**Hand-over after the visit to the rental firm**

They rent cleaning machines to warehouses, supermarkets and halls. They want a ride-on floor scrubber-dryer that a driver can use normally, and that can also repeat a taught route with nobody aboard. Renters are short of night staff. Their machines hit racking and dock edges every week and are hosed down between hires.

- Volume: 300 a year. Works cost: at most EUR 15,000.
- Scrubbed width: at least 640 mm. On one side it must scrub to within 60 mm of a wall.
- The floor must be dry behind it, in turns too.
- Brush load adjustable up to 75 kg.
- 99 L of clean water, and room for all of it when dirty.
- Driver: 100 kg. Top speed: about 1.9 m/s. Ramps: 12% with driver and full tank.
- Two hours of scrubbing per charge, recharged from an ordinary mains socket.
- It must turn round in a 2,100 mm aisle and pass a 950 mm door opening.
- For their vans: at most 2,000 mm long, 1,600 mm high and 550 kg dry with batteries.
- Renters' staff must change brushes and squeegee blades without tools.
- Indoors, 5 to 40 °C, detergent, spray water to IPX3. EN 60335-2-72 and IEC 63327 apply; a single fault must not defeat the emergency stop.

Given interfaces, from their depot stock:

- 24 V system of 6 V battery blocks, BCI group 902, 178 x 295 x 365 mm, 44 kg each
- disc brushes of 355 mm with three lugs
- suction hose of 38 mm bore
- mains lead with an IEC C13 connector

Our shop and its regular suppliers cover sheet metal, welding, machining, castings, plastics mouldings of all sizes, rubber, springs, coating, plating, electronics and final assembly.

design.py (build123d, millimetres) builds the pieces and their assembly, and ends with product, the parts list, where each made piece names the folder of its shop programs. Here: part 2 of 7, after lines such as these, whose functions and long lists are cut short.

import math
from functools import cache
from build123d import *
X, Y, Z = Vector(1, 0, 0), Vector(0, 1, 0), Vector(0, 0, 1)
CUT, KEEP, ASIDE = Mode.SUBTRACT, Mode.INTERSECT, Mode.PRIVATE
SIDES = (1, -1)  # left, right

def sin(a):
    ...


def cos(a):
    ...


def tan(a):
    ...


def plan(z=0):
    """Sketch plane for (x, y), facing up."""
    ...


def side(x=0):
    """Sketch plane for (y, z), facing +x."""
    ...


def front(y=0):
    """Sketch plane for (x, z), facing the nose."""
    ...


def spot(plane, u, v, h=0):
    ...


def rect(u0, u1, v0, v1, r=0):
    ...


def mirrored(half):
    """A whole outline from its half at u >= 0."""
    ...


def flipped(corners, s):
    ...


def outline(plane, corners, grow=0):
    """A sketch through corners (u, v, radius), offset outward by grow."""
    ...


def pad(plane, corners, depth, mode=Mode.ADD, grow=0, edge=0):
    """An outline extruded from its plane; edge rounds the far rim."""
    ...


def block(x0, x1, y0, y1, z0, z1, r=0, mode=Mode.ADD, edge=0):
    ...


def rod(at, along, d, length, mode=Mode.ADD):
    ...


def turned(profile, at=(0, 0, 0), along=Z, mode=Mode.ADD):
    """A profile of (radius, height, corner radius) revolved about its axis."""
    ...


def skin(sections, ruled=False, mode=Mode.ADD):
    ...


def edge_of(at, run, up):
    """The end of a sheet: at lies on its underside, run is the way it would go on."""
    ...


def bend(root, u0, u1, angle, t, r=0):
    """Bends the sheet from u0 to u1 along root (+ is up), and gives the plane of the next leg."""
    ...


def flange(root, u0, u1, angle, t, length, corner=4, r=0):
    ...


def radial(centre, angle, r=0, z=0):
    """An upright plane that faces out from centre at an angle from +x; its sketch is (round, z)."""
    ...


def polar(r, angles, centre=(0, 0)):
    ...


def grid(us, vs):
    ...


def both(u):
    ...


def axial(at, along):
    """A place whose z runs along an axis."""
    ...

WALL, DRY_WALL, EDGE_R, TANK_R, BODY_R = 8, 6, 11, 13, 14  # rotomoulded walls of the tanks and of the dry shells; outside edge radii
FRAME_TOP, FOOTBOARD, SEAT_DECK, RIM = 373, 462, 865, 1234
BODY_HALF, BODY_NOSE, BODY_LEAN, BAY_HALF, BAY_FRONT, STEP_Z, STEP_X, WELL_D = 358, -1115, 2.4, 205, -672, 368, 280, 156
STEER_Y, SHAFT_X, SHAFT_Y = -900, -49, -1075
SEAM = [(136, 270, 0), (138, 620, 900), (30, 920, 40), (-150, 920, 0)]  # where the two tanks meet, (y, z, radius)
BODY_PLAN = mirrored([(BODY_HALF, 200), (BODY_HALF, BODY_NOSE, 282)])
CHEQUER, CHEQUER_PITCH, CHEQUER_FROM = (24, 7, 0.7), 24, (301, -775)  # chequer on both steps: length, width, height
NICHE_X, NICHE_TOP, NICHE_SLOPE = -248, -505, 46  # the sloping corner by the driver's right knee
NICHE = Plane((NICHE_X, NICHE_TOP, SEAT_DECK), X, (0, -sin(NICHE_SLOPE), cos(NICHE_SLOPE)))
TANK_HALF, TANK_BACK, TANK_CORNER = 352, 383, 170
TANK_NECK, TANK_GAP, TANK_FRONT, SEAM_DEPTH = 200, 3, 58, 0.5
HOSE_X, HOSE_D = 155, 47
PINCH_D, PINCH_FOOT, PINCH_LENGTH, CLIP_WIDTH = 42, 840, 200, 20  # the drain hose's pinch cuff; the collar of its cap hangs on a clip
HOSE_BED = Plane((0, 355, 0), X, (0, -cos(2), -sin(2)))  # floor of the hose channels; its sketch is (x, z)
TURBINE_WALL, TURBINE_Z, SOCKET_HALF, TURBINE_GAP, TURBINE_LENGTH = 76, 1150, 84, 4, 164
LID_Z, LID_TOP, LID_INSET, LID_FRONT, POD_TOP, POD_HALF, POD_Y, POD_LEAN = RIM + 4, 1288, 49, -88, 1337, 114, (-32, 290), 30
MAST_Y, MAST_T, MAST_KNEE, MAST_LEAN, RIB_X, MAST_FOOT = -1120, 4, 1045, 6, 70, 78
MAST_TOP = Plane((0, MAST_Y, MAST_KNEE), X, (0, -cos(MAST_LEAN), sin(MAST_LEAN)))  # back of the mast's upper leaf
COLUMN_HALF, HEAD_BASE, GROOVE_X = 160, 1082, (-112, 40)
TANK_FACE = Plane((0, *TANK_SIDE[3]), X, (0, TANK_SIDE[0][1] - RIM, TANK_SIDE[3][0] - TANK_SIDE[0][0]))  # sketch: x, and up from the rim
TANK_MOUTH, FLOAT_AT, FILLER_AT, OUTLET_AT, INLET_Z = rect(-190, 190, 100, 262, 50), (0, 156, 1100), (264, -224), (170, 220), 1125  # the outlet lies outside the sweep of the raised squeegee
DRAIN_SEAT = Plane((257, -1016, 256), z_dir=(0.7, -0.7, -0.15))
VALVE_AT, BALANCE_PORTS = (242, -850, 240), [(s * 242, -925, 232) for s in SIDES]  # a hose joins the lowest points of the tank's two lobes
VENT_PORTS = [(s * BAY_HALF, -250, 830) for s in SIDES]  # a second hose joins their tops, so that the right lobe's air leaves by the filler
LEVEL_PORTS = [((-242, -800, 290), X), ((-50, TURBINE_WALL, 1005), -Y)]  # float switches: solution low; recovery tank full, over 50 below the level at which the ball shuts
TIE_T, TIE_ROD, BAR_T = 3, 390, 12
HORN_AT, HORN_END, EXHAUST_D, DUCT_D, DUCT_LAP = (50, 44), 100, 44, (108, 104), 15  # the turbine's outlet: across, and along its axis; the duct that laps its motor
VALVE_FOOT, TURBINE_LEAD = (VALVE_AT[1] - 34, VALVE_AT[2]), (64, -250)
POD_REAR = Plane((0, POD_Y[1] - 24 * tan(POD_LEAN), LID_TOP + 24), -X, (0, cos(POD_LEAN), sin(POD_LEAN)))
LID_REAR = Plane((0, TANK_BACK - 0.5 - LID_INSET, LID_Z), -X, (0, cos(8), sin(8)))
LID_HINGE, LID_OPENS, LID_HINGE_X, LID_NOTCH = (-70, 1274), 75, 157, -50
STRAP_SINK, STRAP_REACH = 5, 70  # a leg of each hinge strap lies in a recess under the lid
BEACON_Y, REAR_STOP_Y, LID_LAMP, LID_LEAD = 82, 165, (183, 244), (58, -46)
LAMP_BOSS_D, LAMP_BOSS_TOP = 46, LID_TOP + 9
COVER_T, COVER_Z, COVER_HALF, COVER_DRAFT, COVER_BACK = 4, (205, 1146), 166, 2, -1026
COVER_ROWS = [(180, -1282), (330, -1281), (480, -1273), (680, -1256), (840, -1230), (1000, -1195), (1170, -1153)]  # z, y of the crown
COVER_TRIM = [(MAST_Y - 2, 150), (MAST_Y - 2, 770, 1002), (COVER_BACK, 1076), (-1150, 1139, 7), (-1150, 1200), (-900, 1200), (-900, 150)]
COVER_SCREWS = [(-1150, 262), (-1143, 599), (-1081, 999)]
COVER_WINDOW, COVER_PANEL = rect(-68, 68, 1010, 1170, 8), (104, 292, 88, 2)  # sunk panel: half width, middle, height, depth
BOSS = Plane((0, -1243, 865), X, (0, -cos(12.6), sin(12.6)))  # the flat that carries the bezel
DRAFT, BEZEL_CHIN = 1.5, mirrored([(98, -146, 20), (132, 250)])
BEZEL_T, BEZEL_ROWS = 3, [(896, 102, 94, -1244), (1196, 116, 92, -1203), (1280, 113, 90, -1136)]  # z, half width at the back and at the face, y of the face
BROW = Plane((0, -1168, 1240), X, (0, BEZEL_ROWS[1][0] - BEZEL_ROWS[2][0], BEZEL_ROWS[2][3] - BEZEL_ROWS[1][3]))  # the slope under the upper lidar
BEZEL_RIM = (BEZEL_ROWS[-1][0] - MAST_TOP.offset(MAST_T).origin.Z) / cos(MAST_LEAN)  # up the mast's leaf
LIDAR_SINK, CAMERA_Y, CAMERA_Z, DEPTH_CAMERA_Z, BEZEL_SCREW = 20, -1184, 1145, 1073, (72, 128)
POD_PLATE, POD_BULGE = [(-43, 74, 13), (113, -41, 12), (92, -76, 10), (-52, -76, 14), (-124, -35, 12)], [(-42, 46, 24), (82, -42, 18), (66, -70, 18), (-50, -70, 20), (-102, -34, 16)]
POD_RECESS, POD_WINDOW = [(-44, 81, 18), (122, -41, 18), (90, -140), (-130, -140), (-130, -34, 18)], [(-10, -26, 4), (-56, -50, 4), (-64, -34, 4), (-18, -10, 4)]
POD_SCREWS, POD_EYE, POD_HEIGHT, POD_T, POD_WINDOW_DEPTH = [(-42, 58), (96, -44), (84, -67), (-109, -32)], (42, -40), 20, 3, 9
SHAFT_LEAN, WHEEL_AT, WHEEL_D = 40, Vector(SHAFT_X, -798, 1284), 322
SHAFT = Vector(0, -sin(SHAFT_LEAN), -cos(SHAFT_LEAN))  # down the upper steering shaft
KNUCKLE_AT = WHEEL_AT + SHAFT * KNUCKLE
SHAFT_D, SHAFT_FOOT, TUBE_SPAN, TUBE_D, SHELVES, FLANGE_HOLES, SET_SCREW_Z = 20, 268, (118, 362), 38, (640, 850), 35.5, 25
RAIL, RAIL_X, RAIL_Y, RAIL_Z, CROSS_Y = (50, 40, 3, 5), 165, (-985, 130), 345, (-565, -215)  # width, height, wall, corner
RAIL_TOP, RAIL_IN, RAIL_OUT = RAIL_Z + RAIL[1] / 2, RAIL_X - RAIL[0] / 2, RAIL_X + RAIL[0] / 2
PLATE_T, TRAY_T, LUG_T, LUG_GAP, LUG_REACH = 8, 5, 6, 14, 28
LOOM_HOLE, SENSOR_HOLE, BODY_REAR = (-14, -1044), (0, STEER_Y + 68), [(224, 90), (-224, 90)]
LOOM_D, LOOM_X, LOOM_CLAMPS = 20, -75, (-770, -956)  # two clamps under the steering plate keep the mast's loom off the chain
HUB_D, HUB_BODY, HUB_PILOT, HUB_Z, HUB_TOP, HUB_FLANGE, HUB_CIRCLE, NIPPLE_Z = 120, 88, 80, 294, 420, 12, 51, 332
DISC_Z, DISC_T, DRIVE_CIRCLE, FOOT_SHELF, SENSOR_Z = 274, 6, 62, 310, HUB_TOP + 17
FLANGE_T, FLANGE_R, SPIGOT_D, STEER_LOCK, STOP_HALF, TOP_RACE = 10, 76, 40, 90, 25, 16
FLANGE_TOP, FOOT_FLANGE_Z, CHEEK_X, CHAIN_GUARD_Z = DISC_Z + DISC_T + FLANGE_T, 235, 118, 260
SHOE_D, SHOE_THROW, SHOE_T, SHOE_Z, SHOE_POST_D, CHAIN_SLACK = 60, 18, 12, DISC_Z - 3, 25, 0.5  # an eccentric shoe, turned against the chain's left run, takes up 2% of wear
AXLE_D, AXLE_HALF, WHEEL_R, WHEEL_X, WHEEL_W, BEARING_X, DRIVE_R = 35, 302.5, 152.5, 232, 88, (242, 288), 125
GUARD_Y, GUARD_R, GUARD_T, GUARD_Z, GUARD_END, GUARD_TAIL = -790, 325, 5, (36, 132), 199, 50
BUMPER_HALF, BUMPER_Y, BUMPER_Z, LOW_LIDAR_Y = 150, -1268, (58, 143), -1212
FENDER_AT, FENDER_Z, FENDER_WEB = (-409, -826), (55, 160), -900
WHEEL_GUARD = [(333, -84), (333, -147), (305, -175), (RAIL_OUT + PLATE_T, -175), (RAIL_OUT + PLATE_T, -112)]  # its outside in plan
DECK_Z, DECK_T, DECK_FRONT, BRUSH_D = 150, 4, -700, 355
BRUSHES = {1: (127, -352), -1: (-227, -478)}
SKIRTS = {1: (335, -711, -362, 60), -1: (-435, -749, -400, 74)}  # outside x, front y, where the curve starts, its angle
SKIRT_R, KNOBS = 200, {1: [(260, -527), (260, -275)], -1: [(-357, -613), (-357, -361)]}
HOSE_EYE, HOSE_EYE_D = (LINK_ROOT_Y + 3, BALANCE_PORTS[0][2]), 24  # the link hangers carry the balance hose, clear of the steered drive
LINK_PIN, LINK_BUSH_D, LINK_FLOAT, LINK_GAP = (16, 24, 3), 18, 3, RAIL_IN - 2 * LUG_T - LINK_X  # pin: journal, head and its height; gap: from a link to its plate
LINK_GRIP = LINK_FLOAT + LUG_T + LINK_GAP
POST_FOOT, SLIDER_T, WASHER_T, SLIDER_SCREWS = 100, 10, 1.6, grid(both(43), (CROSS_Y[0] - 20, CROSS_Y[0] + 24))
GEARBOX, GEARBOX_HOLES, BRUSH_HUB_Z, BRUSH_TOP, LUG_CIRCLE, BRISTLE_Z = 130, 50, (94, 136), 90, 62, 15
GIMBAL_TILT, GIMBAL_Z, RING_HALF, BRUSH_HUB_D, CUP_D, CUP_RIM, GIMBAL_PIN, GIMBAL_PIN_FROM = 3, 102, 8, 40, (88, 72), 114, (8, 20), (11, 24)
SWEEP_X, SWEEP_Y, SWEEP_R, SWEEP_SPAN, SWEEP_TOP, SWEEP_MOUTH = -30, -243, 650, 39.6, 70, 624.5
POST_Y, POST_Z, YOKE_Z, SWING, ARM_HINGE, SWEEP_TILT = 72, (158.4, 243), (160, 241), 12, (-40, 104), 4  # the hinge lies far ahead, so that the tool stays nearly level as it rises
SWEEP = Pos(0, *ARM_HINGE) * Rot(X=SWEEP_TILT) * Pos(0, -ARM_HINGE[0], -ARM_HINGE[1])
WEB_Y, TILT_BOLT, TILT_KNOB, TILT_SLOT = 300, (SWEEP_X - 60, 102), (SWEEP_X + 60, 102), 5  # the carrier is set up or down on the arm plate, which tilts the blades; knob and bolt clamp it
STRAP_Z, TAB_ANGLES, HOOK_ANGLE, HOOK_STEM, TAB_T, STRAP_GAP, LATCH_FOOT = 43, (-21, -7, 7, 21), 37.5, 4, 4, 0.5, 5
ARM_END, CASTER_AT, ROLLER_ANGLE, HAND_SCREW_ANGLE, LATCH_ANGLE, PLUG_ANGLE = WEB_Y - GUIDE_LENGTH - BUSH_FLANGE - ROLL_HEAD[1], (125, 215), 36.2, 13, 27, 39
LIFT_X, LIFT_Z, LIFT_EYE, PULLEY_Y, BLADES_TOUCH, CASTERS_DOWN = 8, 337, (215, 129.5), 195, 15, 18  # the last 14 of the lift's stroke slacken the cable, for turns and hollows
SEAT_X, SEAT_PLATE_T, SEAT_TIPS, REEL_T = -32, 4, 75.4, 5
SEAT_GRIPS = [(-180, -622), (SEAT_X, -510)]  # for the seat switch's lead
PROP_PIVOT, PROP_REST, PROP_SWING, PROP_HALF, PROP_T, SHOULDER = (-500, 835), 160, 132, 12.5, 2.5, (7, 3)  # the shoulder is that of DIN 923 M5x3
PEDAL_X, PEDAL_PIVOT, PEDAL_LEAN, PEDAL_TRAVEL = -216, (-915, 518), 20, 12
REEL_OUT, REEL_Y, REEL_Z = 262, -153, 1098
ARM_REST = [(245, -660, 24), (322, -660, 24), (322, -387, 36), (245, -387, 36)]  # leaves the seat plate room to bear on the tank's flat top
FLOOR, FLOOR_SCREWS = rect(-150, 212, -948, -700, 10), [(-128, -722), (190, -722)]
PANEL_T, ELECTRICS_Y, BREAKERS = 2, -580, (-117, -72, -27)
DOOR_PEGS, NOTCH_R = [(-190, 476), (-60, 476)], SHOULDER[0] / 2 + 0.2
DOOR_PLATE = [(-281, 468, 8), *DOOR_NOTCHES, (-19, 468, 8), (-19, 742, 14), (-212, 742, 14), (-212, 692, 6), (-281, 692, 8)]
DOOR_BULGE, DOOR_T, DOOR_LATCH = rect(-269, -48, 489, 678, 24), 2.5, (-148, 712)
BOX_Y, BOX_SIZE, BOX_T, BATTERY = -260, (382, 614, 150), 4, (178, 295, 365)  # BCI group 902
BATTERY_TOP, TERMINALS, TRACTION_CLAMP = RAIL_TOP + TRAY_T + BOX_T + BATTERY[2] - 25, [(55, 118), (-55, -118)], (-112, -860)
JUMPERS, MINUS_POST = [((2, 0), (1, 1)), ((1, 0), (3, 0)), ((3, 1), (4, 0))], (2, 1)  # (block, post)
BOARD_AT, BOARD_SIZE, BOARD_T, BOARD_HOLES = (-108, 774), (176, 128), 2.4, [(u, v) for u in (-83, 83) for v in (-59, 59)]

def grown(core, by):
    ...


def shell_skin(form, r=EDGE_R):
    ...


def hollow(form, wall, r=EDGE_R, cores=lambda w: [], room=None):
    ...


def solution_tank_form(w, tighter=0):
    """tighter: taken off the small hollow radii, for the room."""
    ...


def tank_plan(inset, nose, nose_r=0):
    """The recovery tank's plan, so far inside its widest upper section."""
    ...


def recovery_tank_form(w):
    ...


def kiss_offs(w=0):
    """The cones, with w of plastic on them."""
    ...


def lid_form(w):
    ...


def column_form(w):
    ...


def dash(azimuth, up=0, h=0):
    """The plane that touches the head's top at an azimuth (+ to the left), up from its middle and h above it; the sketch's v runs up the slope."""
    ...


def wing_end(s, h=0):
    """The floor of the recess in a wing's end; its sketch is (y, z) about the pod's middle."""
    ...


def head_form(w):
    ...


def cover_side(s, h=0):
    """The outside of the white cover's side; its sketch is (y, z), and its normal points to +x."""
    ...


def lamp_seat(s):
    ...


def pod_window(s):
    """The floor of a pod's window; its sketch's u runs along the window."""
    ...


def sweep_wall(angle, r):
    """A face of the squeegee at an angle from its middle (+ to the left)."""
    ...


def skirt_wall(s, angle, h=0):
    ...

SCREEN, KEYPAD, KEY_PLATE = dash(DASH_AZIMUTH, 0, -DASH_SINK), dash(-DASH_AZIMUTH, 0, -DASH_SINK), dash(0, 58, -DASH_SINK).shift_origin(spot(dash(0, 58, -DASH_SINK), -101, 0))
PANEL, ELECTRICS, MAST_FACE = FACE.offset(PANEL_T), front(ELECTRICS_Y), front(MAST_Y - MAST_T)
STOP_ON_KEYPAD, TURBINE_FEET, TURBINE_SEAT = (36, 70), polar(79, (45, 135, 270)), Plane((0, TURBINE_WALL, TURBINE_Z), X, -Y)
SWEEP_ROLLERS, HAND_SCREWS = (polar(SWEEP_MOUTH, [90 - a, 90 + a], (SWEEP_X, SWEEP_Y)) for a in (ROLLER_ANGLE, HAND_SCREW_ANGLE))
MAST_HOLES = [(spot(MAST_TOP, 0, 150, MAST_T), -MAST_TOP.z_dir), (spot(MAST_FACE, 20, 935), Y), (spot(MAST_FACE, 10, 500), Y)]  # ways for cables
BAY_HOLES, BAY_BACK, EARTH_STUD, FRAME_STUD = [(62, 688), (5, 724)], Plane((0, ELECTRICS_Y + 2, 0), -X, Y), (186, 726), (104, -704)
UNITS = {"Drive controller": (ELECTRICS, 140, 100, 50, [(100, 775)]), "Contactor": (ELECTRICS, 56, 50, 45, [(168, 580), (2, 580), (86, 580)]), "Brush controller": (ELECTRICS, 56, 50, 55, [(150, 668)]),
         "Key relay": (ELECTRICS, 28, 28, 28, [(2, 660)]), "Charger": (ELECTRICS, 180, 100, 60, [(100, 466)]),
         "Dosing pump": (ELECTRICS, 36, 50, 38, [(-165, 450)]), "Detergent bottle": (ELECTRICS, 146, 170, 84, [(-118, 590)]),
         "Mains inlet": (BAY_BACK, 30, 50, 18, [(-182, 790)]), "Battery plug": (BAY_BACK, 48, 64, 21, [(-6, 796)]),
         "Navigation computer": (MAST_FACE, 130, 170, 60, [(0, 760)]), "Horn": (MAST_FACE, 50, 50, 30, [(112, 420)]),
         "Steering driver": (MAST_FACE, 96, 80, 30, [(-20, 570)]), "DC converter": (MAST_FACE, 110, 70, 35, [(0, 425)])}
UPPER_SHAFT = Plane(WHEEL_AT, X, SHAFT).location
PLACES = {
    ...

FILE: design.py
    "Caster fork": [SWEEP * Pos(SWEEP_X + x, CASTER_AT[1], 0) for x in both(CASTER_AT[0])],
    "End roller": [SWEEP * Pos(*at, SWEEP_TOP) for at in SWEEP_ROLLERS],
    "Star knob": [Pos(*at, DECK_Z + 3) for s in SIDES for at in KNOBS[s]],
    "Cross knob": [SWEEP * axial(spot(front(WEB_Y + 4), *TILT_KNOB), Y)],
    "End plug": [SWEEP * Pos(SWEEP_X, SWEEP_Y) * Rot(Z=a) for a in both(PLUG_ANGLE)],
    "Hand screw": [SWEEP * Pos(*at, SWEEP_TOP + 4) for at in HAND_SCREWS],
    "Battery": [Pos(x, BOX_Y + y, RAIL_TOP + TRAY_T + BOX_T) for x, y in grid(both(BATTERY[0] / 2 + 1), both(BATTERY[1] / 2 + 1))],
    "Lidar": [Pos(0, LOW_LIDAR_Y, BUMPER_Z[1]), BROW.offset(-LIDAR_SINK).location],
    "Camera": [front(CAMERA_Y).location * Pos(0, CAMERA_Z), *[axial(spot(wing_end(s), *POD_EYE, s * 3), wing_end(s).z_dir * s) for s in SIDES]],
    "Amber lamp": [*[lamp_seat(s) for s in SIDES], *[Pos(x, LID_LAMP[1], LAMP_BOSS_TOP) for x in both(LID_LAMP[0])]],
    "Stop button": [KEYPAD.location * Pos(*STOP_ON_KEYPAD, 6), Pos(0, REAR_STOP_Y, POD_TOP + 2)],
    "Panel nut": [KEYPAD.location * Pos(*STOP_ON_KEYPAD, -5), Pos(0, REAR_STOP_Y, POD_TOP - 5), KEY_PLATE.location * Pos(Z=-5)],
    "Lid hinge leaf": [Pos(x, 0, 0) for x in both(LID_HINGE_X)],
    "Hose clip": [HOSE_BED.location * Pos(x, 461) * Rot(Y=180) for x in both(HOSE_X)],
    "Cuff clip": [HOSE_BED.location * Pos(HOSE_X, PINCH_FOOT + PINCH_LENGTH - CLIP_WIDTH / 2) * Rot(Y=180)],
    "Strap reel": [Pos(SEAT_X + x, REEL_Y, REEL_Z) for x in both(REEL_OUT)],
    "Strap hook": [Pos(COLUMN_HALF, -965, 1044), Pos(-COLUMN_HALF, -965, 1044) * Rot(Y=180)],
    "Standoff": [ELECTRICS.location * Pos(BOARD_AT[0] + u, BOARD_AT[1] + v, -2) for u, v in BOARD_HOLES],
    "Water spout": [Pos(*BRUSHES[s], 0) * Rot(Z=90 * s) for s in SIDES],
    "Cable grommet": [Pos(*SENSOR_HOLE, FRAME_TOP) * Rot(X=180)],
    "Small grommet": [Pos(*LOOM_HOLE, RAIL_TOP), axial(spot(TANK_FACE, *TURBINE_LEAD, 2), -TANK_FACE.z_dir)],
    "Large grommet": [*[axial(*hole) for hole in MAST_HOLES], *[axial(spot(ELECTRICS, *at, -2), -Y) for at in BAY_HOLES]],
    "Tank grommet": [DRAIN_SEAT.location, axial(VALVE_AT, -X), *[axial(at, -X * s) for at, s in zip(BALANCE_PORTS, SIDES)], *[axial(*port) for port in LEVEL_PORTS], *[axial(at, -X * s) for at, s in zip(VENT_PORTS, SIDES)]],
    "Tank nipple": [axial(BALANCE_PORTS[0], -X)],
    "Tank elbow": [Plane(BALANCE_PORTS[1], Y, X).location],
    "Hanger grommet": [axial((s * RAIL_IN, *HOSE_EYE), -X * s) for s in SIDES],
    "Vent nipple": [axial(at, -X * s) for at, s in zip(VENT_PORTS, SIDES)],
    "Level switch": [axial(*port) for port in LEVEL_PORTS],
    "Float grommet": [axial((0, TURBINE_WALL + WALL, TURBINE_Z), Y)],
    "Side depth camera": [pod_window(s).location for s in SIDES],
    "Battery bar": [Pos(0, BOX_Y, BATTERY_TOP)],
    "Tie rod": [Pos(0, BOX_Y, BATTERY_TOP + BAR_T + 18)],
    "Rod nut": [Pos(0, BOX_Y, BATTERY_TOP + BAR_T + 3)],
    "Weld nut": [axial((0, BOX_Y, RAIL_TOP), -Z)],
    "Cable clamp": [Plane((*TRACTION_CLAMP, RAIL_TOP), Y, -Z).location],
    "Loom clamp": [Plane((LOOM_X, y, RAIL_TOP), Y, -Z).location for y in LOOM_CLAMPS],

    "Cord grip": [*[Plane((-48, y, RAIL_Z - RAIL[1] / 2), Y, -Z).location for y in CROSS_Y], Plane((0, -704, RAIL_TOP), Y, -Z).location, Plane((-30, MAST_Y - MAST_T, 215), Z, -Y).location,
                  *[Plane((*at, SEAT_DECK), Y, -Z).location for at in SEAT_GRIPS]],
    "Detergent door": [PANEL.location],
    **{name: [UPPER_SHAFT] for name in ("Column tube", "Upper shaft", "Steering wheel")},
    **{name: [Pos(SHAFT_X, SHAFT_Y, 0)] for name in ("Lower shaft", "Pinion", "Steering motor", "Steering motor hub")},
    **{name: [Pos(0, STEER_Y, 0)] for name in ("Steering hub", "Spindle", "Spindle flange", "Chain disc", "Wheel drive", "Drive wheel", "Taper cone", "Taper cup", "Shaft seal", "Angle sensor", "Sensor bracket")},
    **{name: [Pos(*FENDER_AT, FENDER_Z[0])] for name in ("Fender roller", "Fender sleeve")},
    "Lower yoke": [Plane(KNUCKLE_AT, X, -Z).location],
    "Upper yoke": [Plane(KNUCKLE_AT, SHAFT.cross(X), -SHAFT).location],
    "Rear axle": [axial((0, 0, WHEEL_R), X)],
    "Hose stub": [SWEEP * Pos(SWEEP_X, SWEEP_Y + SWEEP_MOUTH, SWEEP_TOP)],
    "Battery box": [Pos(0, BOX_Y, RAIL_TOP + TRAY_T)],
    "Swing post": [Pos(SWEEP_X, POST_Y, 0)],
    **{name: [TURBINE_SEAT.location] for name in ("Turbine", "Turbine gasket")},
    "Cooling duct": [TURBINE_SEAT.offset(TURBINE_LENGTH - DUCT_LAP).location],
    "Cable seal": [Pos(*LID_LEAD, LID_Z)],
    "Pulley": [axial((LIFT_X - 13, PULLEY_Y, LIFT_Z), X)],
    "Key switch": [KEY_PLATE.offset(2).location],
    "Main board": [ELECTRICS.location * Pos(*BOARD_AT, 8)],
    **{name: [plane.location * Pos(u, v) for u, v in at] for name, (plane, *_, at) in UNITS.items()},
    **{name: [SWEEP] for name in ("Trailing arm", "Arm plate", "Squeegee carrier", "Carrier web", "Squeegee top", "Squeegee rear wall", "Squeegee front wall", "Rear blade", "Front blade", "Rear strap", "Short strap", "Front strap", "Strap latch", "Latch keeper", "Roll stop", "Lift eye")},
}
for follower, leader in {"Rear tread": "Rear wheel", "Bearing 6205 inner": "Bearing 6205 outer", "Bearing 6206 inner": "Bearing 6206 outer", "Bearing 6804 inner": "Bearing 6804 outer", "Flange bearing insert": "Flange bearing", "Deck actuator rod": "Deck actuator", "Lift actuator rod": "Lift actuator",
                         "Brush motor shaft": "Brush motor", **dict.fromkeys(("Brush hub", "Hub washer", "Gimbal ring", "Gimbal cup", "Brush"), "Brush motor"), "Caster wheel": "Caster fork", "Roller sleeve": "End roller",
                         "Hose cuff": "Hose stub", "Lamp grommet": "Amber lamp", "Lid hinge strap": "Lid hinge leaf", "Strap end": "Strap reel"}.items():
    PLACES[follower] = PLACES[leader]
PLACES["Gimbal pin"] = [axial(Vector(*BRUSHES[s], GIMBAL_Z) + way * end * r, way * end) for s in SIDES for way, r in zip((Y, X), GIMBAL_PIN_FROM) for end in SIDES]
PLACES["Main fuse"] = [PLACES["Battery"][3] * Pos(*TERMINALS[1], BATTERY[2] - 22)]
# The brushes turn against each other, so the left plate lies upside down.
PLACES["Brush drive plate"] = [PLACES["Brush motor"][0] * Pos(Z=BRUSH_TOP + BRUSH_HUB_Z[0]) * Rot(X=180), PLACES["Brush motor"][1]]


def places(name):
    return PLACES.get(name, [Location()])


def pole(battery, k, up=0):
    return (places("Battery")[battery - 1] * Pos(*TERMINALS[k], BATTERY[2] + up)).position


BOOTED = [*[post for jumper in JUMPERS for post in jumper], MINUS_POST]
PLACES["Post boot"] = [Plane(pole(*a), pole(*b) - pole(*a), Z).location for ends in JUMPERS for a, b in (ends, ends[::-1])] + [Plane(pole(*MINUS_POST), Y, Z).location]


# ---------------------------------------------------------------- fixings: each screw stands here once, and the pieces take their holes from it
def on(plane, spots, s=1, at=Location()):
    """Screw heads that bear on a plane, on the side s of it."""
    return [at * axial(spot(plane, u, v), plane.z_dir * s) for u, v in spots]


def pair(heads):
    return heads(1) + heads(-1)


def under(name, spots, z):
    """Heads at height z in every copy of a piece."""
    return [at * Pos(u, v, z) for at in places(name) for u, v in spots]


def beneath(name, spots, z):
    return [head * Rot(X=180) for head in under(name, spots, z)]


def skirt_screws(s):
    x, y0, y1, _ = SKIRTS[s]
    return on(side(x + 2 * s), [(y0 + y, 66) for y in (12, 50, 105, 200, 295)], s)


def guard_screws(s):
    return on(side(s * (WHEEL_GUARD[0][0] + 6)), [(-96, 33), (-132, 33)], s)


NUT, PLAIN_NUT = "lock nut", "plain nut"
SCREW_KINDS = {"Bolt": "ISO4017", "Button screw": "ISO7380", "Cap screw": "ISO4762"}
CLEARANCE = {3: 3.4, 4: 4.5, 5: 5.5, 6: 6.6, 8: 9, 10: 11}
PITCH = {3: 0.5, 4: 0.7, 5: 0.8, 6: 1, 8: 1.25, 10: 1.5}
INSERTS, BOSS_D, BOSS_HEAD = {4: (6.5, 8), 5: (8, 10), 6: (9, 15), 8: (11, 18)}, {5: 14, 6: 16, 8: 20}, 6  # an insert's diameter and length; a boss's shank, and how much wider its head is
SELF_TAP_HOLE, SELF_TAP_PITCH, CLINCH_HOLE = 6, 0.75, 6.4  # the M4 inserts, which hold only light trim, cut their own thread in the wall
WITH_INSERTS, WITH_CLINCH_NUTS = ("Solution tank", "Recovery tank", "Tank lid", "Column", "Wing head"), ("Front panel", "Chain guard")
SIDE_NAME = {1: "Left", -1: "Right"}
# name: (screw, heads, grip, the pieces it passes, the piece it goes into, body)
FIXINGS = {
    "hub": ("Bolt M8x20", on(plan(FRAME_TOP), polar(HUB_CIRCLE, (45, 135, 225, 315), (0, STEER_Y))), 8, ["Steering plate"], "Steering hub", "chassis"),
    "drive": ("Bolt M10x30", on(plan(FLANGE_TOP), polar(DRIVE_CIRCLE, (45, 135, 225, 315), (0, STEER_Y))), FLANGE_T + DISC_T, ["Spindle flange", "Chain disc"], "Wheel drive", "steering"),
    "rear wheels": ("Bolt M10x20", under("End washer", [(0, 0)], 3)[:2], 3, [], None, "chassis"),
    **{key: ("Bolt M10x20", under("End washer", [(0, 0)], 3)[k:k + 1], 3, [], None, body) for k, (key, body) in enumerate((("swing post", "chassis"), ("plunger", "plunger"), ("roll pin", "squeegee arm")), 2)},
    "chain shoe": ("Bolt M10x30", under("End washer", [(0, 0)], 3)[5:6], 3 + SHOE_T, [], None, "chassis"),
    "sensor bracket": ("Button screw M5x8", on(plan(FRAME_TOP + 2), grid(both(59), [STEER_Y])), 2, ["Sensor bracket"], "Steering plate", "chassis"),
    "angle sensor": ("Cap screw M3x8", on(plan(SENSOR_Z + 13), grid(both(12), [STEER_Y])), 2, ["Sensor bracket"], "Angle sensor", "chassis"),
    "foot bearing": ("Bolt M6x25", beneath("Flange bearing", grid(both(FLANGE_HOLES), [0]), -LUG_T)[:2], 14, ["Bearing shelf"], NUT, "chassis"),
    "top bearing": ("Bolt M6x25", under("Flange bearing", grid(both(FLANGE_HOLES), [0]), 8)[2:], 14, [], NUT, "chassis"),
    "steering motor": ("Button screw M6x16", beneath("Mast shelf", grid(both(FLANGE_HOLES), [0]), -LUG_T)[:2], 6, [], "Steering motor", "chassis"),
    "mast": ("Bolt M8x12", on(MAST_FACE, grid((-90, 10, 90), (250, 335))), 4, ["Mast"], "Steering plate", "chassis"),
    "chain guard": ("Button screw M5x16", on(MAST_FACE, grid((-58, -15), [CHAIN_GUARD_Z - 14])), MAST_T + PLATE_T, ["Mast", "Steering plate"], "Chain guard", "chassis"),
    "mast foot": ("Bolt M8x20", on(plan(BUMPER_Z[1] + MAST_T), grid(both(45), [-1152])), 7, ["Mast", "Bumper top"], NUT, "chassis"),
    "front bristles": ("Button screw M5x12", [h for a in (206, 235, 305, 335, 358) for h in on(radial((0, GUARD_Y), a, GUARD_R + 6), [(0, 46)])], 6, ["Front bristles"], "Front guard", "chassis"),
    "fender": ("Bolt M8x130", on(plan(FENDER_Z[1] + GUARD_T), [FENDER_AT]), FENDER_Z[1] - FENDER_Z[0] + 2 * GUARD_T, ["Fender bracket"], NUT, "chassis"),
    **{f"{n} wheel guard": ("Bolt M8x25", on(side(s * RAIL_OUT), [(-140, 195), (-140, 230)], -s), PLATE_T + 3, [f"{n} wheel guard", "Axle plate"], NUT, "chassis") for s, n in SIDE_NAME.items()},
    **{f"{n} wheel bristles": ("Button screw M5x16", guard_screws(s), 9, [f"{n} wheel bristles", f"{n} wheel guard"], NUT, "chassis") for s, n in SIDE_NAME.items()},
    "actuator clip": ("Button screw M4x10", on(plan(RAIL_TOP - 5.5), grid((LIFT_X - 40, LIFT_X + 40), [-40]), -1), 5.5, ["Actuator clip"], "Battery tray", "chassis"),
    "brush motors": ("Bolt M8x20", beneath("Brush motor", grid(both(GEARBOX_HOLES), both(GEARBOX_HOLES)), DECK_Z - DECK_T), 4, ["Deck plate"], "Brush motor", "deck"),
    **{f"{n} brush hub": ("Bolt M8x20", on(plan(BRUSH_HUB_Z[0] - 3), [BRUSHES[s]], -1), 3.5, [], "Brush motor shaft", f"{n.lower()} brush") for s, n in SIDE_NAME.items()},
    "deck slider": ("Button screw M6x16", on(plan(DECK_Z + SLIDER_T + WASHER_T), SLIDER_SCREWS), SLIDER_T + WASHER_T, ["Deck slider"], "Deck plate", "deck"),
    "frame pins": ("Bolt M8x35", under("Link pin", [(0, 0)], LINK_GRIP + LUG_T)[:4], LINK_PIN[2] + LINK_GRIP + LUG_T, [], NUT, "chassis"),
    "deck pins": ("Bolt M8x35", beneath("Link pin", [(0, 0)], -LINK_PIN[2])[4:], LINK_PIN[2] + LINK_GRIP + LUG_T, [], NUT, "deck"),
    "deck apron": ("Button screw M6x16", on(front(DECK_FRONT - 5), grid(range(-380, 281, 165), [88])), 5 + DECK_T, ["Apron strap", "Deck apron", "Deck plate"], NUT, "deck"),
    **{f"{n} skirt strip": ("Button screw M6x16", skirt_screws(s), 9, [f"{n} skirt {p}" for p in ("strip", "wall", "blade")], f"{n} skirt backing", "deck") for s, n in SIDE_NAME.items()},
    **{f"{n} skirt curve": ("Button screw M6x16", [h for f in (0.3, 0.62, 0.92) for h in on(skirt_wall(s, f * SKIRTS[s][3]), [(0, 66)])], 7, [f"{n} skirt wall", f"{n} skirt blade"], f"{n} skirt backing", "deck") for s, n in SIDE_NAME.items()},
    **{f"{n} skirt studs": ("Bolt M8x35", on(plan(DECK_Z - DECK_T), KNOBS[s], -1), 0, [], "Deck plate", "deck") for s, n in SIDE_NAME.items()},
    "front strap": ("Thumb screw M5x10", [h for a in (-37.5, -19.5, 0, 19.5, 37.5) for h in on(sweep_wall(a, SWEEP_R - 52.53), [(0, STRAP_Z)], -1, SWEEP)], 5.5, ["Front strap", "Front blade"], "Squeegee front wall", "squeegee"),
    # The latch's screws carry only shear, and are set lightly, at 0.4 Nm
    **{latch.lower(): ("Button screw M3x5", [h for a in angles for h in on(sweep_wall(LATCH_ANGLE + a, SWEEP_R + LATCH_FOOT), [(0, STRAP_Z)], 1, SWEEP)], LATCH_FOOT - 1.5, [latch], strap, "squeegee")
       for latch, strap, angles in (("Strap latch", "Short strap", (7, 7.8)), ("Latch keeper", "Rear strap", (-3.2, -4)))},
    "end rollers": ("Button screw M8x55", under("End roller", [(0, 0)], 42), 46, ["Squeegee top"], NUT, "squeegee"),
    "hand screws": ("Bolt M8x30", on(plan(SWEEP_TOP - 4), HAND_SCREWS, -1, SWEEP), 0, [], "Squeegee top", "squeegee"),
    "casters": ("Bolt M8x12", under("Caster fork", [(0, 0)], SWEEP_TOP + 4), 4, ["Squeegee carrier"], "Caster fork", "squeegee"),
    "tilt knob": ("Bolt M8x30", on(front(WEB_Y - PLATE_T), [TILT_KNOB], 1, SWEEP), 0, [], "Arm plate", "squeegee"),
    "tilt bolt": ("Bolt M8x12", on(front(WEB_Y + 4), [TILT_BOLT], -1, SWEEP), 4, [], "Arm plate", "squeegee"),
    "body front": ("Bolt M8x20", on(plan(RAIL_TOP), grid(both(224), [-730]) + grid(both(166), [-1003]), -1), 8, ["Steering plate"], "Solution tank", "chassis"),
    "body rear": ("Bolt M8x20", on(plan(RAIL_TOP), BODY_REAR, -1), 8, [], "Solution tank", "chassis"),
    "recovery tank": ("Bolt M8x20", on(plan(RAIL_TOP), grid(both(100), [118]) + grid(both(127), [88]), -1), 8, ["Rear plate"], "Recovery tank", "chassis"),
    "tank tie": ("Button screw M6x16", on(TANK_FACE.offset(TIE_T), grid((-160, -115, 115, 160), [-348])), TIE_T, ["Tank tie"], "Recovery tank", "chassis"),
    "tie ends": ("Bolt M8x20", pair(lambda s: on(side(s * (BAY_HALF - TIE_T)), [(-200, 824)], -s)), TIE_T, ["Tank tie"], "Solution tank", "chassis"),
    "cable clamp": ("Button screw M5x10", under("Cable clamp", grid([0], both(16)), 4), 4, ["Cable clamp"], "Steering plate", "chassis"),
    "loom clamps": ("Button screw M5x10", under("Loom clamp", grid([0], both(LOOM_D / 2 + 9)), 4), 4, ["Loom clamp"], "Steering plate", "chassis"),
    "column": ("Button screw M6x16", on(MAST_FACE, grid((-136, 85), (500, 600))), 4, ["Mast"], "Column", "chassis"),
    "head": ("Bolt M8x20", on(MAST_TOP.offset(MAST_T), grid(both(88), (106, 186)) + [(0, 188), (0, 108)]), 4, ["Mast"], "Wing head", "chassis"),
    "cover": ("Button screw M4x8", pair(lambda s: on(cover_side(s, -1.5), COVER_SCREWS, s)), 2.5, ["Front cover"], "Mast", "chassis"),
    "bezel": ("Button screw M4x8", on(MAST_TOP.offset(MAST_T + 4), grid(both(BEZEL_SCREW[0]), BEZEL_SCREW[1:])), 4, ["Bezel"], "Mast", "chassis"),
    "low lidar": ("Cap screw M3x8", beneath("Lidar", grid(both(20), [0]), -3)[:2], 3, ["Bumper top"], "Lidar", "chassis"),
    "top lidar": ("Cap screw M3x8", beneath("Lidar", grid(both(20), [0]), -3)[2:], 3, ["Bezel"], "Lidar", "chassis"),
    "front camera": ("Cap screw M3x8", beneath("Camera", grid(both(11), [0]), -3)[:2], 3, ["Bezel"], "Camera", "chassis"),
    **{f"{n} camera": ("Cap screw M3x8", beneath("Camera", grid(both(11), [0]), -3)[3 - s:5 - s], 3, [f"{n} camera pod"], "Camera", "chassis") for s, n in SIDE_NAME.items()},
    "depth camera": ("Cap screw M3x8", on(front(CAMERA_Y + 3), grid(both(24), [DEPTH_CAMERA_Z]), -1), 3, ["Bezel"], "Depth camera", "chassis"),
    **{f"{n} depth camera": ("Cap screw M3x8", on(pod_window(s).offset(-POD_T), grid(both(14), [0]), -1), POD_T, [f"{n} camera pod"], "Side depth camera", "chassis") for s, n in SIDE_NAME.items()},
    "lidar hood": ("Cap screw M3x8", on(BROW.offset(-BEZEL_T), grid(both(22), [41]), -1), BEZEL_T, ["Bezel"], "Lidar hood", "chassis"),
    **{f"{n} pod": ("Button screw M4x10", on(wing_end(s, 3), POD_SCREWS, s), 3, [f"{n} camera pod"], "Wing head", "chassis") for s, n in SIDE_NAME.items()},
    "dash": ("Button screw M4x8", pair(lambda s: on(dash(s * 4.9, -10), [(0, 0)])), 0, [], "Wing head", "chassis"),
    "screen": ("Button screw M4x10", on(SCREEN.offset(4), grid(both(66), both(92))), 4, ["Touchscreen"], "Wing head", "chassis"),
    "keypad": ("Button screw M4x10", on(KEYPAD.offset(6), grid(both(64), both(92))), 6, ["Keypad"], "Wing head", "chassis"),
    "key plate": ("Button screw M4x8", on(KEY_PLATE.offset(2), grid([0], both(31))), 2, ["Key plate"], "Wing head", "chassis"),
    "strap hooks": ("Button screw M5x10", pair(lambda s: on(side(s * (COLUMN_HALF + 2)), [(-985, 1044)], s)), 2, ["Strap hook"], "Column", "chassis"),
    "electrical plate": ("Button screw M6x16", pair(lambda s: on(side(s * (BAY_HALF - 2)), [(ELECTRICS_Y + 24, z) for z in (560, 830)], -s)), 2, ["Electrical plate"], "Solution tank", "chassis"),
    **{name: ("Button screw M4x8", under(name, grid([0], both(h / 2 + 8)), 4), 4, [], "Mast", "chassis") for name, (plane, _, h, *_) in UNITS.items() if plane is MAST_FACE},
    **{name: ("Button screw M5x12", under(name, grid([0], both(h / 2 + 8)), 4), 6, ["Electrical plate"], NUT, "chassis") for name, (plane, _, h, *_) in UNITS.items() if plane is not MAST_FACE},
    "earth": ("Button screw M5x12", on(ELECTRICS.offset(-2), [EARTH_STUD], -1), 2, ["Electrical plate"], NUT, "chassis"),
    "frame earth": ("Button screw M5x6", on(plan(RAIL_TOP), [FRAME_STUD], -1), 0, [], "Steering plate", "chassis"),
    "main board": ("Cap screw M3x8", under("Main board", BOARD_HOLES, BOARD_T), BOARD_T, [], None, "chassis"),
    "panel": ("Button screw M6x16", on(PANEL, grid(both(227), (770, 835)) + [(227, 510)]), 2, ["Front panel"], "Solution tank", "chassis"),
    # The door drops onto two shoulder screws and its ring screw holds it
    "door": ("Shoulder screw M5x10", on(PANEL.offset(SHOULDER[1]), DOOR_PEGS), SHOULDER[1] + PANEL_T, ["Front panel"], PLAIN_NUT, "chassis"),
    "door latch": ("Ring screw M5x8", [PANEL.offset(DOOR_T).location * Pos(*DOOR_LATCH)], DOOR_T, ["Detergent door"], "Front panel", "chassis"),
    "breakers": ("Button screw M5x12", on(PANEL.offset(2), [(-142, 822), (-2, 822)]), 2 + PANEL_T, ["Breaker strip", "Front panel"], NUT, "chassis"),
    "corner cover": ("Button screw M6x16", on(side(NICHE_X - 2), [(-561, 842)], -1) + on(NICHE.offset(2), [(-52, -30), (-54, -205)]), 2, ["Corner cover"], "Solution tank", "chassis"),
    "arm rest": ("Button screw M5x10", on(plan(SEAT_DECK + 3), grid([266], (-625, -435))), 3, ["Arm rest"], "Solution tank", "chassis"),
    "valve": ("Button screw M5x16", on(side(VALVE_AT[0] - 8), [VALVE_FOOT], -1), 8, ["Solution valve"], "Solution tank", "chassis"),
    "pedal": ("Button screw M6x16", on(plan(FOOTBOARD + 4), grid((PEDAL_X - 38, PEDAL_X + 38), [-851])), 4, ["Pedal base"], "Solution tank", "chassis"),
    "seat hinge leaf": ("Button screw M5x8", on(PANEL.offset(2), grid((-170, 0, 170), [850])), 2, ["Seat hinge leaf"], "Front panel", "chassis"),
    "seat hinge strap": ("Button screw M4x8", on(plan(SEAT_DECK + SEAT_PLATE_T + 2), grid((-170, 0, 170), [-656])), 2, ["Seat hinge strap"], "Seat plate", "seat"),
    "seat prop": ("Shoulder screw M5x10", on(side(SHOULDER[1] - BAY_HALF), [PROP_PIVOT, (PROP_PIVOT[0] + PROP_REST, PROP_PIVOT[1] - PROP_HALF - SHOULDER[0] / 2)]), SHOULDER[1], [], "Solution tank", "chassis"),
    "floor plate": ("Button screw M5x10", on(plan(FOOTBOARD + 2), FLOOR_SCREWS), 2, ["Floor plate"], "Solution tank", "chassis"),
    "seat": ("Bolt M8x20", on(plan(SEAT_DECK), grid((SEAT_X - 130, SEAT_X + 130), (-560, -340)), -1), SEAT_PLATE_T, ["Seat plate"], "Seat", "seat"),
    "reel bracket": ("Bolt M8x20", on(plan(SEAT_DECK + SEAT_PLATE_T + REEL_T), grid((SEAT_X - 140, SEAT_X + 140), [-182])), SEAT_PLATE_T + REEL_T, ["Reel bracket", "Seat plate"], NUT, "seat"),
    "reels": ("Button screw M5x12", [at * axial((0, REEL_T, z), Y) for at in PLACES["Strap reel"] for z in both(25)], REEL_T, ["Reel bracket"], "Strap reel", "seat"),
    "turbine": ("Button screw M6x16", on(TURBINE_SEAT.offset(TURBINE_GAP + 4), TURBINE_FEET), TURBINE_GAP + 4, ["Turbine"], "Recovery tank", "chassis"),
    "turbine cover": ("Button screw M6x16", on(TANK_FACE.offset(2), grid(both(114), (-80, -290))), 2, ["Turbine cover"], "Recovery tank", "chassis"),
    "hose clips": ("Button screw M6x16", under("Hose clip", [(0, 0)], 3) + under("Cuff clip", [(0, 0)], 3), 3, [], "Recovery tank", "chassis"),
    "lid hinge leaf": ("Button screw M6x16", on(plan(RIM + 5), grid([s * LID_HINGE_X + x for s in SIDES for x in both(38)], [LID_HINGE[0] - 2])), 5, ["Lid hinge leaf"], "Recovery tank", "chassis"),
    "lid hinge strap": ("Button screw M5x12", on(front(LID_NOTCH - 4), grid([s * LID_HINGE_X + x for s in SIDES for x in both(38)], [LID_HINGE[1] - 10])), 4, ["Lid hinge strap"], "Tank lid", "lid"),
    "lid hinge leg": ("Button screw M5x12", on(plan(LID_Z + STRAP_SINK - 4), grid([s * LID_HINGE_X + x for s in SIDES for x in both(20)], [LID_NOTCH + STRAP_REACH - 10]), -1), 4, ["Lid hinge strap"], "Tank lid", "lid"),
    "beacon plate": ("Button screw M4x8", on(plan(POD_TOP + 2), grid(both(60), (22, 108, 194))), 2, ["Beacon plate"], "Tank lid", "lid"),
    "beacon": ("Button screw M5x8", on(plan(POD_TOP), grid(both(20), [BEACON_Y]), -1), 2, ["Beacon plate"], "Beacon base", "lid"),
    "start button": ("Button screw M4x10", on(POD_REAR.offset(3), grid(both(52), [0])), 3, ["Start button"], "Tank lid", "lid"),
    "lid grip": ("Button screw M4x10", on(LID_REAR.offset(3), grid(both(30), [29])), 3, ["Lid grip"], "Tank lid", "lid"),
}


def screw_size(screw):
    d, length = screw.split()[-1].lstrip("M").split("x")
    return float(d), float(length)


def screw_holes(name):
    """(mouth, way, diameter, depth, thread or 0) of the holes that the fixings ask of a piece, in its own coordinates."""
    found = []
    for fixing in FIXINGS.values():
        screw, heads, grip, through, into, _ = fixing
        d, length = screw_size(screw)
        for head in heads if name in through or name == into else []:
            own = Plane(min((at.inverse() * head for at in places(name)), key=lambda h: h.position.length) if name in PLACES else head)
            if name in through:
                row = (own.origin, -own.z_dir, CLEARANCE[d], grip + 2, 0)
            elif into in WITH_INSERTS + WITH_CLINCH_NUTS:
                row = (spot(own, 0, 0, -grip), -own.z_dir, BOSS_D.get(d, SELF_TAP_HOLE) if into in WITH_INSERTS else CLINCH_HOLE, 14 if into in WITH_INSERTS else 12, 0)
            else:
                row = (spot(own, 0, 0, -grip), -own.z_dir, d, min(length - grip + 3, 20), d)
            if not any((row[0] - other[0]).length < 0.01 for other in found):
                found.append(row)
    return found


def countersink(name, d):
    """The mouth of a weld boss's hole, or 0 for any other."""
    return d + BOSS_HEAD if name in WITH_INSERTS and d in BOSS_D.values() else 0


def drilled(name, more=()):
    """Cuts a piece's screw holes, and more of (mouth, way, diameter, depth)."""
    add([rod(Vector(at) - Vector(way) * 0.3, way, d, depth + 0.3, ASIDE) for at, way, d, depth, *_ in [*screw_holes(name), *more]], mode=CUT)
    for at, way, d, *_ in screw_holes(name):
        if mouth := countersink(name, d):
            turned([(0, -0.3), (mouth / 2 + 0.3, -0.3), (d / 2 - 1, BOSS_HEAD / 2 + 1), (0, BOSS_HEAD / 2 + 1)], at, way, CUT)


def ported(plane, spots, d, depth=14):
    return [(spot(plane, u, v, 2), -plane.z_dir, d, depth) for u, v in spots]

# Openings that are drilled into the mouldings: (mouth, way, diameter, depth)
PORTS = {
    "Solution tank": [*ported(plan(SEAT_DECK), [FILLER_AT], 70), *[hole for at in PLACES["Tank grommet"][:5] + PLACES["Tank grommet"][6:] for hole in ported(Plane(at), [(0, 0)], 26)]],
    "Recovery tank": [(spot(HOSE_BED, -HOSE_X, INLET_Z, -2), HOSE_BED.z_dir, 42, 14), (Vector(*OUTLET_AT, 212), Z, 42, 14), *ported(TURBINE_SEAT, [(0, 0)], 56), *ported(Plane(PLACES["Tank grommet"][5]), [(0, 0)], 26)],
    "Tank lid": [*ported(plan(POD_TOP), [(0, BEACON_Y)], 60), *ported(plan(POD_TOP), [(0, REAR_STOP_Y)], 40), *ported(plan(LAMP_BOSS_TOP), grid(both(LID_LAMP[0]), LID_LAMP[1:]), 19), *ported(POD_REAR, [(0, 0)], 20),
                 (Vector(*LID_LEAD, LID_Z - 2), Z, 30, 14)],
    "Wing head": [*ported(SCREEN, [(0, 0)], 60), *ported(KEYPAD, [STOP_ON_KEYPAD], 40), *ported(KEYPAD, [(0, -20)], 30), *ported(KEY_PLATE, [(0, 0)], 40), *ported(MAST_TOP, [(0, 150)], 40),
                  *ported(MAST_TOP, grid(both(BEZEL_SCREW[0]), BEZEL_SCREW[1:]), 8),
                  *[hole for s in SIDES for hole in ported(Plane(lamp_seat(s)), [(0, 0)], 19)], *[(spot(wing_end(s, 2), *POD_EYE), wing_end(s).z_dir * -s, 40, 14) for s in SIDES],
                  *[hole for s in SIDES for hole in ported(pod_window(s).offset(POD_WINDOW_DEPTH - POD_HEIGHT), [(0, 0)], 20)], (WHEEL_AT + SHAFT * 120, SHAFT, TUBE_D + 4, 190)],
    "Column": [*ported(side(COLUMN_HALF - 32), [(-1005, 530)], 20), (Vector(-60, -950, 600), -Y, 14, 20)],
    "Battery box": ported(plan(BOX_T), [(0, 0)], CLEARANCE[10]),
    "Bezel": [*ported(front(CAMERA_Y), [(0, CAMERA_Z), (0, DEPTH_CAMERA_Z)], 10, 8), *ported(BROW.offset(-LIDAR_SINK), [(0, 0)], 12, 8)],
}


def step_treads(z=STEP_Z):
    (length, width, height), corner = CHEQUER, BODY_PLAN[1][2]
    spots = [(CHEQUER_FROM[0] + i * CHEQUER_PITCH, CHEQUER_FROM[1] - j * CHEQUER_PITCH, 45 + 90 * (i + j)) for i in range(2) for j in range(9)]
    flat = [(x, y, a) for x, y, a in spots if math.hypot(x - BODY_HALF + corner, min(y - BODY_NOSE - corner, 0)) < corner - 31]
    tread = Solid.extrude_taper(outline(plan(-0.1), rect(-length / 2, length / 2, -width / 2, width / 2, width / 2 - 0.5)), Z * (height + 0.1), 70)
    return [Plane((s * x, y, z), (s * cos(a), sin(a), 0), Z) * tread for s in SIDES for x, y, a in flat]


def make_solution_tank():
    """The wall follows the chequer, and lies a few tenths thicker in tight corners and over tight edges."""
    with BuildPart() as p:
        hollow(solution_tank_form, WALL, BODY_R, room=grown(solution_tank_form(BODY_R + 0.5, 1), BODY_R + 0.5 - WALL))
        add(step_treads())
        add(step_treads(STEP_Z - WALL - 0.1), mode=CUT)
        drilled("Solution tank", PORTS["Solution tank"])
    return p.part


def tank_seam():
    """A fine groove along each flank and round its corner, just under the level of the solution tank's shoulder."""
    z = SEAM[2][1] - 5
    out = (shell_skin(recovery_tank_form, TANK_R) & outline(plan(z), rect(-400, 400, -400, 420))).bounding_box().max.X - TANK_HALF
    floor = pad(plan(z - 2), tank_plan(0, -400), 4, ASIDE, out - SEAM_DEPTH)
    return [pad(plan(z - 1), flipped(rect(230, 400, 0, 420), s), 2, ASIDE) - floor for s in SIDES]


def make_recovery_tank():
    with BuildPart() as p:
        hollow(recovery_tank_form, WALL, TANK_R, kiss_offs)
        add(tank_seam(), mode=CUT)
        pad(plan(RIM - WALL - 4), TANK_MOUTH, 20, CUT)
        drilled("Recovery tank", PORTS["Recovery tank"])
    return p.part


def make_tank_lid():
    """Its underside shuts the tank; its hollow stays dry, and holds the leads of beacon, lamps and buttons."""
    with BuildPart() as p:
        add(shell_skin(lid_form))
        add(grown(shell_skin(lid_form), -DRY_WALL).to_splines(5, 0.01).fix(), mode=CUT)
        drilled("Tank lid", PORTS["Tank lid"])
    return p.part


def make_column():
    with BuildPart() as p:
        hollow(column_form, DRY_WALL)
        drilled("Column", PORTS["Column"])
    return p.part


def make_wing_head():
    with BuildPart() as p:
        hollow(head_form, DRY_WALL)
        drilled("Wing head", PORTS["Wing head"])
    return p.part


# ---------------------------------------------------------------- thermoformed covers; each form(t) is the tool with t of sheet on it
def sunk_panel(t):
    """It follows the crown, which leans back here, and its sides rise at 30 degrees."""
    (half, z, high, depth), shrink, rise = COVER_PANEL, t * tan(15), 6
    floor, run, u, v = 800 + t - depth, rise / tan(30), half - shrink, high / 2 - shrink
    ring = turned([(floor, -v), (floor + rise, -v - run), (floor + rise, v + run), (floor, v)], mode=ASIDE)
    sides = pad(plan(-high), mirrored([(u + out / tan(24), -math.sqrt(floor**2 - u**2) - out) for out in (-6, 24)]), 2 * high, ASIDE)
    return Pos(0, COVER_ROWS[1][1] + 5, z) * Rot(X=-1.8) * Pos(Y=800) * (ring & sides)


def cover_form(t, back=COVER_BACK):
    half = lambda y: COVER_HALF - COVER_T - (COVER_BACK - y) * tan(COVER_DRAFT)
    foot = BOSS.offset(-COVER_T - 60)
    with BuildPart() as p:
        body = skin([outline(plan(z), mirrored([(half(-950), -950), (half(y + 20), y + 20, 30), (0, y - 2.5, 800)]), t) for z, y in COVER_ROWS], mode=ASIDE)
        boss = Solid.extrude_taper(outline(foot, mirrored([(132, -14, 40), (146, 420, 44)]), t / cos(9)), foot.z_dir * (60 + t), 9)
        boss = boss.fillet(8 + t, max(boss.faces(), key=lambda f: f.center().dot(foot.z_dir)).edges())
        add([body, boss])
        block(-200, 200, -1400, back, 0, COVER_Z[1] + 14, mode=KEEP)
        fillet([e for e in p.edges() if all(solid.shell().distance_to(e @ 0.5) < 0.01 for solid in (body, boss))], 11 - t)
        add(sunk_panel(t), mode=CUT)
    return p.part


def trim_plane(s):
    """An edge is trimmed while the cover lies on its other side."""
    other = cover_side(-s)
    return Plane(spot(cover_side(s), MAST_Y, 0) - other.x_dir * MAST_Y, other.x_dir, other.z_dir)


def screw_flat(y, z):
    return rect(y - 15, y + 60, z - 14, z + 14, 13)


def make_front_cover():
    with BuildPart() as p:
        add(cover_form(COVER_T))
        add(cover_form(0, back=COVER_BACK + 10), mode=CUT)
        block(-200, 200, -1400, COVER_BACK, *COVER_Z, mode=KEEP)
        for s in SIDES:
            pad(trim_plane(s).offset(-s * 44), COVER_TRIM, s * 64, CUT)
            for y, z in COVER_SCREWS:
                pad(cover_side(s, -1.5), screw_flat(y, z), s * 5, CUT)
        pad(front(-1150), COVER_WINDOW, 100, CUT)
        drilled("Front cover")
    return p.part


def door_form(t):
    with BuildPart() as p:
        extrude(outline(plan(), DOOR_BULGE, t / cos(15)), 22 + t, Z, taper=15)
        fillet(p.edges().group_by(Axis.Z)[-1], 7 + t)
        pad(plan(t), rect(-320, 20, 430, 780), -20)
    return p.part


def make_detergent_door():
    with BuildPart() as p:
        add(door_form(DOOR_T))
        add(door_form(0), mode=CUT)
        pad(plan(), DOOR_PLATE, 40, KEEP)
        drilled("Detergent door")
    return p.part


def box_form(t, depth=BOX_SIZE[2]):
    """The right way up, open at the top; on its tool it lies upside down."""
    w, l = BOX_SIZE[0] / 2 - BOX_T, BOX_SIZE[1] / 2 - BOX_T
    with BuildPart() as p:
        extrude(outline(plan(BOX_T - t), rect(-w, w, -l, l, 8), t), depth + t - BOX_T, Z, taper=-1.5)
        fillet(p.edges().group_by(Axis.Z)[0], 5 + t)
    return p.part


def make_battery_box():
    with BuildPart() as p:
        add(box_form(BOX_T))
        add(box_form(0, BOX_SIZE[2] + 10), mode=CUT)
        drilled("Battery box", PORTS["Battery box"])
    return p.part


# ---------------------------------------------------------------- moulded covers; each form(w) is the shape, w inside its skin
def bezel_form(w):
    with BuildPart() as p:
        rows = [(z + w * lift, back, face, y - w * ahead) for (z, back, face, y), lift, ahead in zip(BEZEL_ROWS, (1, -0.29, -1), (0, 0, 0.56))]
        skin([outline(plan(z), mirrored([(back + 180 * tan(DRAFT), y + 206), (back, y + 26, 8), (face, y, 8)]), -w) for z, back, face, y in rows], True)
        skin([outline(MAST_TOP.offset(h), BEZEL_CHIN, (110 - h) * tan(DRAFT) - w) for h in (-10, 130)], True, KEEP)
        skin([outline(front(y), mirrored([(low, 1022 + rise, 5), (high, 1176 - rise, 5)]), w) for y, low, high, rise in ((CAMERA_Y + w, 46, 38, 5), (-1250, 68, 50, -5))], True, CUT)
        skin([outline(BROW.offset(h - LIDAR_SINK - w), rect(-u, u, -35 - 0.8 * (h - w) - 0.28 * w, 34, 6), w) for h, u in ((0, 35), (30, 38))], True, CUT)  # the lidar's seat runs out level
        for u in both(BEZEL_SCREW[0]):
            turned([(0, -2 * w), (5.5 + w, -2 * w), (7.5 + w, 120), (0, 120)], spot(MAST_TOP, u, BEZEL_SCREW[1], MAST_T + 4), MAST_TOP.z_dir, CUT)
    return p.part


def behind_bezel():
    """The mast and the white cover, which the bezel's rim stands on."""
    cover = pad(BOSS.offset(0.3), rect(-200, 200, -100, 400), -300, ASIDE) & block(-200, 200, -1300, -1000, 800, COVER_Z[1] + 1, mode=ASIDE)
    return cover - pad(front(-1100), COVER_WINDOW, 200, ASIDE, -2) + pad(MAST_TOP.offset(MAST_T), rect(-200, 200, -300, 400), -300, ASIDE)


def bezel_moulding():
    with BuildPart() as p:
        add(bezel_form(0))
        add([bezel_form(BEZEL_T), behind_bezel()], mode=CUT)
        pad(side(-6), [(q.Y, q.Z) for q in (spot(MAST_TOP, 0, BEZEL_RIM + v, MAST_T + h) for v, h in ((-2, 0), (0.6, 0), (0.5, 3), (-2, 3)))], 12)  # land for the gate
    return p.part


def make_bezel():
    with BuildPart() as p:
        add(bezel_moulding())
        drilled("Bezel", PORTS["Bezel"])
    return p.part


def make_lidar_hood():
    """A steel guard over the upper lidar."""
    t, back, roof = 3, 52, 55
    with BuildPart() as p:
        wall = edge_of(spot(BROW, 0, back, 2 * t), BROW.z_dir, -BROW.y_dir)
        pad(wall, rect(-38, 38, 0, roof - 2 * t), t)
        flange(edge_of(wall.origin, -BROW.z_dir, wall.z_dir), -32, 32, 90, t, 12)
        pad(bend(wall.shift_origin(spot(wall, 0, roof - 2 * t)), -32, 32, 90, t, 6), mirrored([(32, 0), (32, 26, 8), (36, 32, 12), (36, 83, 36)]), t)
        for s in SIDES:
            cheek = bend(edge_of(spot(wall, s * 38, 0), wall.x_dir * s, wall.z_dir), *sorted((-s * 3, -s * 46)), 90, t)
            pad(cheek, flipped([(3, 0), (46, 0), (46, 8, 4), (3, 32, 4)], -s), t)
        drilled("Lidar hood")
    return p.part


def pod_form(s, w):
    face = wing_end(s)
    with BuildPart() as p:
        skin([outline(face.offset(s * h), POD_BULGE, grow - w) for h, grow in ((-1, 0), (POD_HEIGHT * 0.6 - 0.3 * w, -3), (POD_HEIGHT - w, -10 + 0.5 * w))], True)
        turned([(0, POD_T - w), (19 + 0.6 * w, POD_T - w), (30 + 1.2 * w, POD_HEIGHT + 1), (0, POD_HEIGHT + 1)], spot(face, *POD_EYE), face.z_dir * s, CUT)
        skin([outline(face.offset(s * h), POD_WINDOW, grow + w) for h, grow in ((POD_HEIGHT - POD_WINDOW_DEPTH - w, -2), (POD_HEIGHT + 1, 3))], True, CUT)  # seat of the depth camera
    return p.part


def camera_pod(s):
    face = wing_end(s)
    with BuildPart() as p:
        add(pod_form(s, 0))
        pad(face, POD_PLATE, s * POD_T)
        add(pod_form(s, POD_T), mode=CUT)
        pad(face, POD_PLATE, s * 2 * POD_HEIGHT, KEEP)
        drilled(f"{SIDE_NAME[s]} camera pod", [(spot(face, *POD_EYE), face.z_dir * s, 10, 4), (pod_window(s).origin, -face.z_dir * s, 7, 4)])
    return p.part


def make_left_camera_pod():
    return camera_pod(1)


def make_right_camera_pod():
    return camera_pod(-1)


BOOT = [(32, 122, 3), (36, 132), (62, 132, 6), (62, 178, 20), (46, 212)]


def make_steering_boss():
    """A rubber boot that grips the column tube and covers its way into the head."""
    with BuildPart() as p:
        turned([(TUBE_D / 2 - 0.5, 122), *BOOT, (43.5, 212), (59.5, 177, 18), (59.5, 134.5, 3.5), (34, 134.5), (30, 124.5), (TUBE_D / 2 + 2.5, 124.5), (TUBE_D / 2 + 2.5, 135), (TUBE_D / 2 - 0.5, 135)], WHEEL_AT, SHAFT)
        add(Pos(-SHAFT) * shell_skin(head_form), mode=CUT)
        add([loose for loose in p.solids().sort_by(SortBy.VOLUME)[:-1]] or [rod(WHEEL_AT, SHAFT, TUBE_D, 100, ASIDE)], mode=CUT)
    return p.part


def arm_rest_form(w):
    with BuildPart() as p:
        extrude(outline(plan(SEAT_DECK), ARM_REST, -w), 33 - 1.2 * w, Z, taper=2)
        fillet(p.edges().group_by(Axis.Z)[-1], 5 - w)
        for at, *_ in screw_holes("Arm rest"):
            turned([(0, -w), (6.5 + w, -w), (7.5 + w, 32), (0, 32)], at, Z, CUT)
    return p.part
